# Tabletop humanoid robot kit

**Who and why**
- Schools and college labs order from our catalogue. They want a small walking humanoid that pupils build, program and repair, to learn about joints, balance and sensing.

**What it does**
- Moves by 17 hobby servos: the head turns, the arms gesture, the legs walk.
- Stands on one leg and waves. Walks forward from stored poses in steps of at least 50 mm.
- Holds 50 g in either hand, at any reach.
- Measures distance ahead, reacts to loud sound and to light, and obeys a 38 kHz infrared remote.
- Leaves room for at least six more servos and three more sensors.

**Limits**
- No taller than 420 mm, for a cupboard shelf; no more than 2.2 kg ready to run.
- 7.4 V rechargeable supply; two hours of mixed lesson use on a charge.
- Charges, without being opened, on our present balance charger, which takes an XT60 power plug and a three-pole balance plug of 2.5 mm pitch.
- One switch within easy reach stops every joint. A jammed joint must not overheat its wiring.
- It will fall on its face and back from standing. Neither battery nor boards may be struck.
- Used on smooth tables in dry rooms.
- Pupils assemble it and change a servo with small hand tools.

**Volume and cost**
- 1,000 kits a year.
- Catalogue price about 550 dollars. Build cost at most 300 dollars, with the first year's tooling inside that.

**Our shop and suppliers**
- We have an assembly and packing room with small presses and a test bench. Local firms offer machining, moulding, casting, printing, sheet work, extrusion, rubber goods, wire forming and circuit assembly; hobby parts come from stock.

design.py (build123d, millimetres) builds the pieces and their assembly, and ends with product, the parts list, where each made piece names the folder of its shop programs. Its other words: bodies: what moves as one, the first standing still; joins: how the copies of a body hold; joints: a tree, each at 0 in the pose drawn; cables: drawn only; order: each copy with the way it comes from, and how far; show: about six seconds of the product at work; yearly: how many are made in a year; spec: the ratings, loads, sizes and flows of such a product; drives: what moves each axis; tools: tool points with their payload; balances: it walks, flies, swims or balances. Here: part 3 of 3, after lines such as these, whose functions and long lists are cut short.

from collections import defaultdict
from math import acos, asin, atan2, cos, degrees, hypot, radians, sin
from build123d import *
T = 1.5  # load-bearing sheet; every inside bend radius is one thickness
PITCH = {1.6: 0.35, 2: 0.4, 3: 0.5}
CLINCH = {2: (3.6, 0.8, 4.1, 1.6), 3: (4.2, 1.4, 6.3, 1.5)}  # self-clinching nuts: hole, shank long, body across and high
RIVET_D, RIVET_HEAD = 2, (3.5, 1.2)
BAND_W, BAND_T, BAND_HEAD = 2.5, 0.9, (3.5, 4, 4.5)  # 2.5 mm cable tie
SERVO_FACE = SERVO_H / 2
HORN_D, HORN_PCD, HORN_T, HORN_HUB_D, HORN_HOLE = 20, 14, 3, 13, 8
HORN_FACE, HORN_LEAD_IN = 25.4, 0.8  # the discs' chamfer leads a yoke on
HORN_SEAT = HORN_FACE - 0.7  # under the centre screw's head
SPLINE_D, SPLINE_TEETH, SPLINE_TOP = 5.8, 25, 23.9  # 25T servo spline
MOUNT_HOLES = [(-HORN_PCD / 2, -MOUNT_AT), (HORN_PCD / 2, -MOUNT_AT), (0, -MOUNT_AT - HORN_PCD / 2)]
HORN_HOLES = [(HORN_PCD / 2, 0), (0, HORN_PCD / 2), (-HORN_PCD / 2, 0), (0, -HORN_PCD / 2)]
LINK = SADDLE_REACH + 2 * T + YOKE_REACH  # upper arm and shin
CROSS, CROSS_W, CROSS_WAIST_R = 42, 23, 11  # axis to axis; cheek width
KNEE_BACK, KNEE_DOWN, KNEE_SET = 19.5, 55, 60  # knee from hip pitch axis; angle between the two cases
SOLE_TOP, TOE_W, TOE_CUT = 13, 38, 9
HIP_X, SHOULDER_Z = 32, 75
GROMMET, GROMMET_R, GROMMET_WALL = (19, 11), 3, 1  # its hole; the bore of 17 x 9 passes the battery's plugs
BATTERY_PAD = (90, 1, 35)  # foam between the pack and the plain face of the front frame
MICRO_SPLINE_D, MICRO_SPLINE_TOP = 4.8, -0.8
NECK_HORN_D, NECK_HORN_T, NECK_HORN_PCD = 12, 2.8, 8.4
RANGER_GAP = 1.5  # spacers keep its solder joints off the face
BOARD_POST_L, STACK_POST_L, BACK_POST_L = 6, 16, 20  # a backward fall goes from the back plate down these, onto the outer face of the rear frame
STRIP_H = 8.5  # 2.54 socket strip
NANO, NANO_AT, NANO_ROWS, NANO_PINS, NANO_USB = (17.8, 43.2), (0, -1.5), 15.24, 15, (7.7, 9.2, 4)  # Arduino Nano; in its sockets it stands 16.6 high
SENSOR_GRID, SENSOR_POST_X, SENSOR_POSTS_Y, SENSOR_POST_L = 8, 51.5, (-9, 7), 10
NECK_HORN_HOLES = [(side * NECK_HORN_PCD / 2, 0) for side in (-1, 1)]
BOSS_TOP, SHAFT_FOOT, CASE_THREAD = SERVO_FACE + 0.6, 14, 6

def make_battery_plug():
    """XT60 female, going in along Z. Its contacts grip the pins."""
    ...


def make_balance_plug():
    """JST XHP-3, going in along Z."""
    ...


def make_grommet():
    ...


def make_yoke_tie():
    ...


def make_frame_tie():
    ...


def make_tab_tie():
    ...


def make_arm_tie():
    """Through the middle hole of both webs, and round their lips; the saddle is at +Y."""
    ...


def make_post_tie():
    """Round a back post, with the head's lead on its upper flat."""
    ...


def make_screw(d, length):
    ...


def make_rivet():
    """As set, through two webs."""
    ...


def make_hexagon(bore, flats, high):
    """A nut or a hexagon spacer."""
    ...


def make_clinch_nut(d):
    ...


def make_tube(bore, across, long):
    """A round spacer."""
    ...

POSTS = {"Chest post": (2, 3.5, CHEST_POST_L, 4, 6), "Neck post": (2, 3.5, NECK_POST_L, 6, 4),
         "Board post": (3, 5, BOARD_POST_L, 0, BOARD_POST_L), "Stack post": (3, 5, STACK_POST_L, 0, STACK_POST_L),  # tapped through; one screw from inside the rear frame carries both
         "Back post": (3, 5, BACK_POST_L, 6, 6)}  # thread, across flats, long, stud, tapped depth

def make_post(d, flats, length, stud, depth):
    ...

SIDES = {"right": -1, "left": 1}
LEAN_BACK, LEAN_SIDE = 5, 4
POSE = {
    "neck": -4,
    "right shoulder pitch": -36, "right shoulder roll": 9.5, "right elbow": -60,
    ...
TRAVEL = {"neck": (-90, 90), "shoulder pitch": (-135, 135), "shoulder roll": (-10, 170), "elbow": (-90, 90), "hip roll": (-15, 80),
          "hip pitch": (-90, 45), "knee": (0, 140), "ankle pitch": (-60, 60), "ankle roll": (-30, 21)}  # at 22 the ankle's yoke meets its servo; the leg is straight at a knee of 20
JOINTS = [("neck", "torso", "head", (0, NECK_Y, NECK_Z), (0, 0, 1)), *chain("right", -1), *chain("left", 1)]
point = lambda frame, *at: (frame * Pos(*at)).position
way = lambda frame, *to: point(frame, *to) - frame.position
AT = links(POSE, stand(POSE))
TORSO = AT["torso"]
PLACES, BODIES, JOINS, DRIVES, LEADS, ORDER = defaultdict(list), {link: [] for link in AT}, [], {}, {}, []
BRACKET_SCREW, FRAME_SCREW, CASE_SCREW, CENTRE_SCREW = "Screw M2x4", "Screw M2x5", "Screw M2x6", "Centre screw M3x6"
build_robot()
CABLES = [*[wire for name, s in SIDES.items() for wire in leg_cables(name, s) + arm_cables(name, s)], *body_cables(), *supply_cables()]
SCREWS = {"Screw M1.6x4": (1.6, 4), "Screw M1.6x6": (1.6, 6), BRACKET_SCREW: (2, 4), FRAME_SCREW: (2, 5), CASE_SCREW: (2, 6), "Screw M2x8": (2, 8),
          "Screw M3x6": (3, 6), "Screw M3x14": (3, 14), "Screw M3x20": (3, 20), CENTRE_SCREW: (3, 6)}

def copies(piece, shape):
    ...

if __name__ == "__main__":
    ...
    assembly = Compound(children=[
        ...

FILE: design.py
        *copies("Grommet", make_grommet()),  # Grommet
        *copies("Chest post", make_post(*POSTS["Chest post"])),  # Chest post
        *copies("Board post", make_post(*POSTS["Board post"])),  # Board post
        *copies("Stack post", make_post(*POSTS["Stack post"])),  # Stack post
        *copies("Back post", make_post(*POSTS["Back post"])),  # Back post
        *copies("Sensor spacer", make_hexagon(3.2, 5.5, SENSOR_POST_L)),  # Sensor spacer
        *copies("Ranger spacer", make_tube(1.8, 3.2, RANGER_GAP)),  # Ranger spacer
        *copies("Battery plug", make_battery_plug()),  # Battery plug
        *copies("Balance plug", make_balance_plug()),  # Balance plug
        *copies("Frame tie", make_frame_tie()),  # Frame tie

        *copies("Tab tie", make_tab_tie()),  # Tab tie
        *copies("Yoke tie", make_yoke_tie()),  # Yoke tie
        *copies("Arm tie", make_arm_tie()),  # Arm tie
        *copies("Post tie", make_post_tie()),  # Post tie
        *copies("Clinch nut M2", make_clinch_nut(2)),  # Clinch nut M2
        *copies("Clinch nut M3", make_clinch_nut(3)),  # Clinch nut M3
        *copies("Rivet", make_rivet()),  # Rivet
        *copies("Nut M2", make_hexagon(2, 4, 1.6)),  # Nut M2
        *copies("Nut M1.6", make_hexagon(1.6, 3.2, 1.3)),  # Nut M1.6
        *copies("Screw M1.6x4", make_screw(1.6, 4)),  # Screw M1.6x4
        *copies("Screw M1.6x6", make_screw(1.6, 6)),  # Screw M1.6x6
        *copies("Screw M2x4", make_screw(2, 4)),  # Screw M2x4
        *copies("Screw M2x5", make_screw(2, 5)),  # Screw M2x5
        *copies("Screw M2x6", make_screw(2, 6)),  # Screw M2x6
        *copies("Screw M2x8", make_screw(2, 8)),  # Screw M2x8
        *copies("Screw M3x14", make_screw(3, 14)),  # Screw M3x14
        *copies("Screw M3x20", make_screw(3, 20)),  # Screw M3x20
        *copies("Screw M3x6", make_screw(3, 6)),  # Screw M3x6
        *copies("Centre screw M3x6", make_screw(3, 6)),  # Centre screw M3x6
    ])


def thread(d, start, end, male=False):
    return {"male": male, "d": d, "pitch": PITCH[d], "from": list(start), "to": list(end)}


def bracket(folder):
    return {"folder": folder, "material": "aluminium 5052-H32", "finish": "white paint"}


def servo_pieces(kind, name):
    holes = [thread(2, (e * SERVO_FACE, y, z), (e * (SERVO_FACE - CASE_THREAD), y, z)) for e in (-1, 1) for y, z in MOUNT_HOLES]
    return {f"{kind} case": {"bought": name, "finish": "black plastic", "grams": 58.2, "threads": [*holes, thread(3, (-HORN_SEAT, 0, 0), (7.5 - HORN_SEAT, 0, 0))]},
            f"{kind} output": {"bought": name, "finish": "brass", "grams": 1.8, "threads": [thread(3, (SPLINE_TOP, 0, 0), (SPLINE_TOP - 7, 0, 0))]}}


def post_piece(name, material, finish):
    d, flats, length, stud, depth = POSTS[name]
    kind, male = (f" + {stud}, male-female", [thread(d, (0, 0, 0), (0, 0, -stud), male=True)]) if stud else (", female-female, tapped through", [])
    return {"bought": f"hex standoff M{d} x {length}{kind}, {finish}", "material": material, "finish": finish,
            "threads": [*male, thread(d, (0, 0, length), (0, 0, length - depth))]}


def leg_angles(torso, ankle, s):
    """Hip roll and pitch, knee, ankle pitch and roll that bring the ankle to this place with its sole flat."""
    at = point(torso.inverse(), *ankle) - Vector(s * HIP_X, 0, 0)
    roll = atan2(s * at.X, -at.Z)
    up = way((torso * Rot(0, -s * degrees(roll), 0)).inverse(), 0, 0, 1)
    slope, thigh, set_back = atan2(-up.Y, up.Z), hypot(KNEE_BACK, KNEE_DOWN), atan2(KNEE_BACK, KNEE_DOWN)
    back, down = at.Y - CROSS * sin(slope), hypot(at.X, at.Z) - CROSS * (1 + cos(slope))
    bend = acos((back**2 + down**2 - thigh**2 - LINK**2) / (2 * thigh * LINK))
    hip, knee = atan2(back, down) - atan2(LINK * sin(bend), thigh + LINK * cos(bend)) - set_back, bend + set_back
    return [degrees(angle) for angle in (roll, hip, knee, slope - hip - knee, asin(-s * up.X))]


def move(seconds, hips, lean, right, left, neck, right_arm, left_arm):
    torso = Pos(TORSO.position + hips) * Rot(-LEAN_BACK, lean, 0)
    angles = [neck]
    for (name, s), foot, arm in zip(SIDES.items(), (right, left), (right_arm, left_arm)):
        angles += [*arm, *leg_angles(torso, AT[f"{name} foot"].position + foot, s)]
    return {"move": {joint: round(angle - POSE[joint], 1) + 0.0 for (joint, *_), angle in zip(JOINTS, angles, strict=True)}, "seconds": round(seconds, 2)}


def walk(poses):
    """While both soles stay where they are, the weight goes over in three parts, so that neither is dragged."""
    blend = lambda a, b, u: tuple(blend(x, y, u) for x, y in zip(a, b)) if isinstance(a, tuple) else a + (b - a) * u
    show = []
    for (_, *was), (seconds, *now) in zip(poses, poses[1:]):
        parts = (0.25, 0.75, 1) if was[2:4] == now[2:4] and was[2][2] == was[3][2] == 0 else (1,)
        show += [move(seconds / len(parts), *blend(tuple(was), now, u)) | {"steady": len(parts) > 1} for u in parts]
    return show


STRIDE, LIFT, TUCKED = 65, 18, (-60, 12, -60)
START, CLOSED, AHEAD = (0, 0, 0), (-25, 35, 0), (0, -STRIDE, 0)
AS_POSED = (POSE["neck"], *[tuple(POSE[f"{name} {joint}"] for joint in ("shoulder pitch", "shoulder roll", "elbow")) for name in SIDES])
# A wave on one leg and three steps. Before a foot lifts, the torso leans over the other hip and that side's arm goes out.
# seconds; the hips' shift and the lean; right and left foot; neck; shoulder pitch, shoulder roll and elbow of the right and the left arm
SHOW = walk([
    (0, START, LEAN_SIDE, START, START, *AS_POSED),
    (0.9, (-34, 33, -13), -13, START, START, -20, (0, 90, 0), TUCKED),
    (0.3, (-37, 38, 1), -15, START, (-5, 5, LIFT), -35, (-5, 100, 20), TUCKED),
    (0.3, (-40, 42, 5), -15, START, (-15, 20, LIFT), -50, (-10, 115, 50), TUCKED),
    (0.4, (-38, 46, 5), -13, START, (-22, 35, LIFT), -25, (-10, 105, -10), TUCKED),
    (0.3, (-37, 37, 1), -12, START, CLOSED, 0, (-10, 85, 0), TUCKED),
    (1.05, (16, -7, -5), 11, START, CLOSED, 20, TUCKED, (-15, 85, 0)),
    (0.3, (18, -3, 7), 14, (0, -5, LIFT), CLOSED, 35, TUCKED, (-15, 90, 10)),
    (0.4, (20, 7, 3), 14, (0, 5 - STRIDE, LIFT), CLOSED, 45, (-45, 12, -50), (5, 95, 25)),
    (0.3, (18, 4, 2), 12, AHEAD, CLOSED, 25, (-45, 12, -50), (5, 85, 5)),
    (1.05, (-35, -43, -7), -10, AHEAD, CLOSED, -10, (-15, 85, 0), TUCKED),
    (0.3, (-40, -39, 5), -13, AHEAD, (-25, 25, LIFT), -20, (-15, 90, 10), TUCKED),
    (0.5, (-38, -26, -1), -14, AHEAD, (-5, 10 - STRIDE, LIFT), -25, (0, 95, 10), TUCKED),
    (0.3, (-34, 33 - STRIDE, -13), -13, AHEAD, AHEAD, -20, (0, 90, 0), TUCKED),
    (0.9, AHEAD, LEAN_SIDE, AHEAD, AHEAD, *AS_POSED),
])

HORN_THREADS = [thread(2, (HORN_FACE, y, z), (HORN_FACE - HORN_T, y, z)) for y, z in HORN_HOLES]
NECK_SERVO, RANGER_UNIT = "9 g micro servo, 4.8 to 6 V, 0.15 N m, 180 degrees", "HC-SR04 ultrasonic ranger module 5 V 15 mA"
SLIDE_SWITCH = "slide switch OS102011MA1Q, right-angle, 12 V 0.1 A"  # it carries only the transistors' gate current

product = {
    "name": "Humanoid robot kit, 17 servos",
    "yearly": 1000,
    "pieces": {
        "Rear frame": bracket("rear_frame"),
        "Front frame": bracket("front_frame"),
        "Right side board": bracket("right_side_board"),
        "Left side board": bracket("left_side_board"),
        "Deck": bracket("deck"),
        "Neck bracket": bracket("neck_bracket"),
        "Chest": bracket("chest"),
        "Battery guard": bracket("battery_guard") | {"finish": "black paint"},  # it is the dark behind the pulse line
        "Back plate": bracket("back_plate"),
        "Head": bracket("head"),
        "Shoulder yoke": bracket("shoulder_yoke"),
        "Saddle": bracket("saddle"),
        "Link yoke": bracket("link_yoke"),
        "Right hand": bracket("right_hand"),
        "Left hand": bracket("left_hand"),
        "Cross yoke": bracket("cross_yoke"),
        "Thigh": bracket("thigh"),
        "Right sole": bracket("right_sole"),
        "Left sole": bracket("left_sole"),
        "Sole pad": {"folder": "sole_pad", "material": "rubber", "finish": "black rubber"},
        "Sensor base": {"folder": "sensor_base", "material": "acrylic", "finish": "clear"},
        "Sound sensor": {"folder": "sound_sensor", "material": "FR4", "finish": "white plastic"},
        "Light sensor": {"folder": "light_sensor", "material": "FR4", "finish": "white plastic"},
        "Servo controller": {"folder": "servo_controller", "material": "FR4", "finish": "white plastic"},
        "Expansion board": {"folder": "expansion_board", "material": "FR4", "finish": "white plastic"},
        **servo_pieces("Servo", "LDX-218 dual-shaft digital servo, 6 to 8.4 V, 1.67 N m, 180 degrees"),
        **servo_pieces("Wide servo", "LDX-227 dual-shaft digital servo, 6 to 8.4 V, 1.67 N m, 270 degrees"),
        "Horn": {"bought": "round servo horn 25T, 20 mm, four M2, black anodised", "material": "aluminium 6061-T6", "finish": "black plastic", "threads": HORN_THREADS},
        "Idler": {"bought": "servo idler disc, 20 mm, four M2, black anodised", "material": "aluminium 6061-T6", "finish": "black plastic", "threads": HORN_THREADS},
        "Neck servo case": {"bought": NECK_SERVO, "finish": "black plastic", "grams": 8.5},
        "Neck servo output": {"bought": NECK_SERVO, "finish": "black plastic", "grams": 0.5, "threads": [thread(2, (0, 0, MICRO_SPLINE_TOP), (0, 0, MICRO_SPLINE_TOP - 5.5))]},
        "Neck horn": {"bought": "round micro servo horn 20T, 12 mm, black anodised", "material": "aluminium 6061-T6", "finish": "black plastic",
                      "threads": [thread(1.6, (x, y, 0), (x, y, -NECK_HORN_T)) for x, y in NECK_HORN_HOLES]},
        "Neck post": post_piece("Neck post", "brass C360", "brass"),
        "Ranger board": {"bought": RANGER_UNIT, "finish": "#27415f plastic", "grams": 4.5},
        "Ranger can": {"bought": RANGER_UNIT, "finish": "aluminium", "grams": 1.6},
        "Ranger mesh": {"bought": RANGER_UNIT, "finish": "black plastic", "grams": 0.1},
        "Ranger crystal": {"bought": RANGER_UNIT, "finish": "nickel", "grams": 0.5},
        "Microphone": {"bought": "electret microphone capsule 9.7 x 6.7, pins 2.54 apart, 0.5 mA", "finish": "nickel", "grams": 0.8},
        "Light cell": {"bought": "photoresistor 5 mm in a clear case, 10k at 10 lux", "finish": "clear", "grams": 0.2},
        "Servo header": {"bought": "pin header 3 x 6, pitch 2.54, 3 A a pin", "finish": "black plastic", "grams": 1.1},
        "Neck header": {"bought": "pin header 1 x 3, right-angle, pitch 2.54", "finish": "black plastic", "grams": 0.2},
        "Power switch": {"bought": SLIDE_SWITCH, "finish": "nickel", "grams": 0.5},
        "Power switch lever": {"bought": SLIDE_SWITCH, "finish": "black plastic", "grams": 0.1},
        "Battery socket": {"bought": "XT60PW-M battery socket, right-angle, keyed, 45 A, 60 A peak", "finish": "yellow plastic", "grams": 4},
        "Balance socket": {"bought": "JST S3B-XH-A-1 socket, three poles, right-angle", "finish": "white plastic", "grams": 0.4},
        "Link header": {"bought": f"board spacer pin header 1 x 4, pitch 2.54, body {STACK_POST_L - STRIP_H} high, 3 A a pin", "finish": "black plastic", "grams": 0.4},
        "Link socket": {"bought": "socket strip 1 x 4, pitch 2.54, 3 A a pin", "finish": "black plastic", "grams": 0.4},
        "Module socket": {"bought": f"socket strip 1 x {NANO_PINS}, pitch 2.54", "finish": "black plastic", "grams": 1.2},
        "Processor module": {"bought": "Arduino Nano, 7 to 12 V 30 mA, with pin rows and without the ICSP header", "finish": "#27415f plastic", "grams": 6},
        "Infrared receiver": {"bought": "TSOP38238 infrared receiver, 38 kHz, 5 V 1 mA, in a top-view holder", "finish": "black plastic", "grams": 0.8},
        "Servo plug": {"bought": "JR servo plug, three poles, 3 A", "finish": "black plastic", "grams": 0.4},
        "Battery": {"bought": "lithium-polymer battery pack 7.4 V 2200 mAh 20C (44 A) with protection board, thermistor, power lead and balance lead", "finish": "black plastic", "grams": 98},
        "Battery pad": {"bought": f"self-adhesive foam tape, {BATTERY_PAD[1]} thick", "material": "foam", "finish": "black foam"},
        "Battery cushion": {"bought": "self-adhesive soft foam tape, 6 thick", "material": "foam", "finish": "black foam"},
        "Grommet": {"bought": f"oblong rubber grommet for a {GROMMET[0]} x {GROMMET[1]} hole in {T} sheet", "material": "rubber", "finish": "black rubber"},
        "Chest post": post_piece("Chest post", "brass C360", "brass"),
        "Board post": post_piece("Board post", "brass C360", "brass"),
        "Stack post": post_piece("Stack post", "aluminium 6061-T6", "aluminium"),
        "Back post": post_piece("Back post", "aluminium 6061-T6", "aluminium"),
        "Sensor spacer": {"bought": f"nylon hexagon spacer for M3, {SENSOR_POST_L} long", "material": "PA6", "finish": "white plastic"},
        "Ranger spacer": {"bought": f"nylon spacer 3.2 x 1.8 x {RANGER_GAP}", "material": "PA6", "finish": "white plastic"},
        "Battery plug": {"bought": "XT60 battery plug, female, keyed, 60 A peak", "finish": "yellow plastic", "grams": 3.5},
        "Balance plug": {"bought": "JST XHP-3 balance plug, keyed, 3 A", "finish": "white plastic", "grams": 0.3},
        **{f"{kind} tie": {"bought": f"nylon cable tie {BAND_W} x {long}", "material": "PA6", "finish": "black plastic"} for kind, long in (("Frame", 100), ("Tab", 80), ("Yoke", 100), ("Arm", 100), ("Post", 80))},
        **{f"Clinch nut M{d}": {"bought": f"self-clinching nut M{d} for a {hole} hole", "material": "cold-heading steel C10C", "finish": "zinc steel",
                                "threads": [thread(d, (0, 0, -shank), (0, 0, high))]} for d, (hole, shank, _, high) in CLINCH.items()},
        "Rivet": {"bought": f"RIVET {RIVET_D}x{2 * T:g}", "finish": "white paint"},
        "Nut M2": {"bought": "ISO4032 M2"},
        "Nut M1.6": {"bought": "ISO4032 M1.6"},
        **{name: {"bought": f"pan head screw M{d}x{length}, cross recess, JIS B 1111, with a locking patch", "material": "cold-heading steel C10C", "finish": "blackened steel" if name == CENTRE_SCREW else "nickel",
                  "threads": [thread(d, (0, 0, 0), (0, 0, -length), male=True)]} for name, (d, length) in SCREWS.items()},
    },
    "bodies": BODIES,
    "joins": JOINS,
    "joints": [{"name": joint, "type": "hinge", "on": on, "moves": moves, "at": list(point(AT[on], *at)), "axis": list(way(AT[on], *axis)),
                "range": [round(end - POSE[joint], 1) for end in TRAVEL[joint.split(" ", 1)[-1]]]} for joint, on, moves, at, axis in JOINTS],
    "drives": [{"joint": joint, "by": by, **({"rated": 0.05, "peak": 0.15, "speed": 500} if joint == "neck" else {"rated": 0.55, "peak": 1.67, "speed": 375})} for joint, by in DRIVES.items()],
    "tools": [{"on": f"{hand}-1", "at": list(point(*PLACES[hand], 0, 5, -78)), "payload_kg": 0.05} for hand in ("Right hand", "Left hand")],
    "balances": True,
    "cables": CABLES,
    "order": ORDER,
    "show": SHOW,
    "spec": {"grams": 1680, "volts": 7.4, "run_hours": 2,
             "loads": [{"on": f"{name.title()} sole-1", "newtons": 17, "way": [0, 0, 1], "at": list(point(AT[f"{name} foot"], 0, -30, -SOLE_TOP))} for name in SIDES]},  # the whole weight on one foot
}
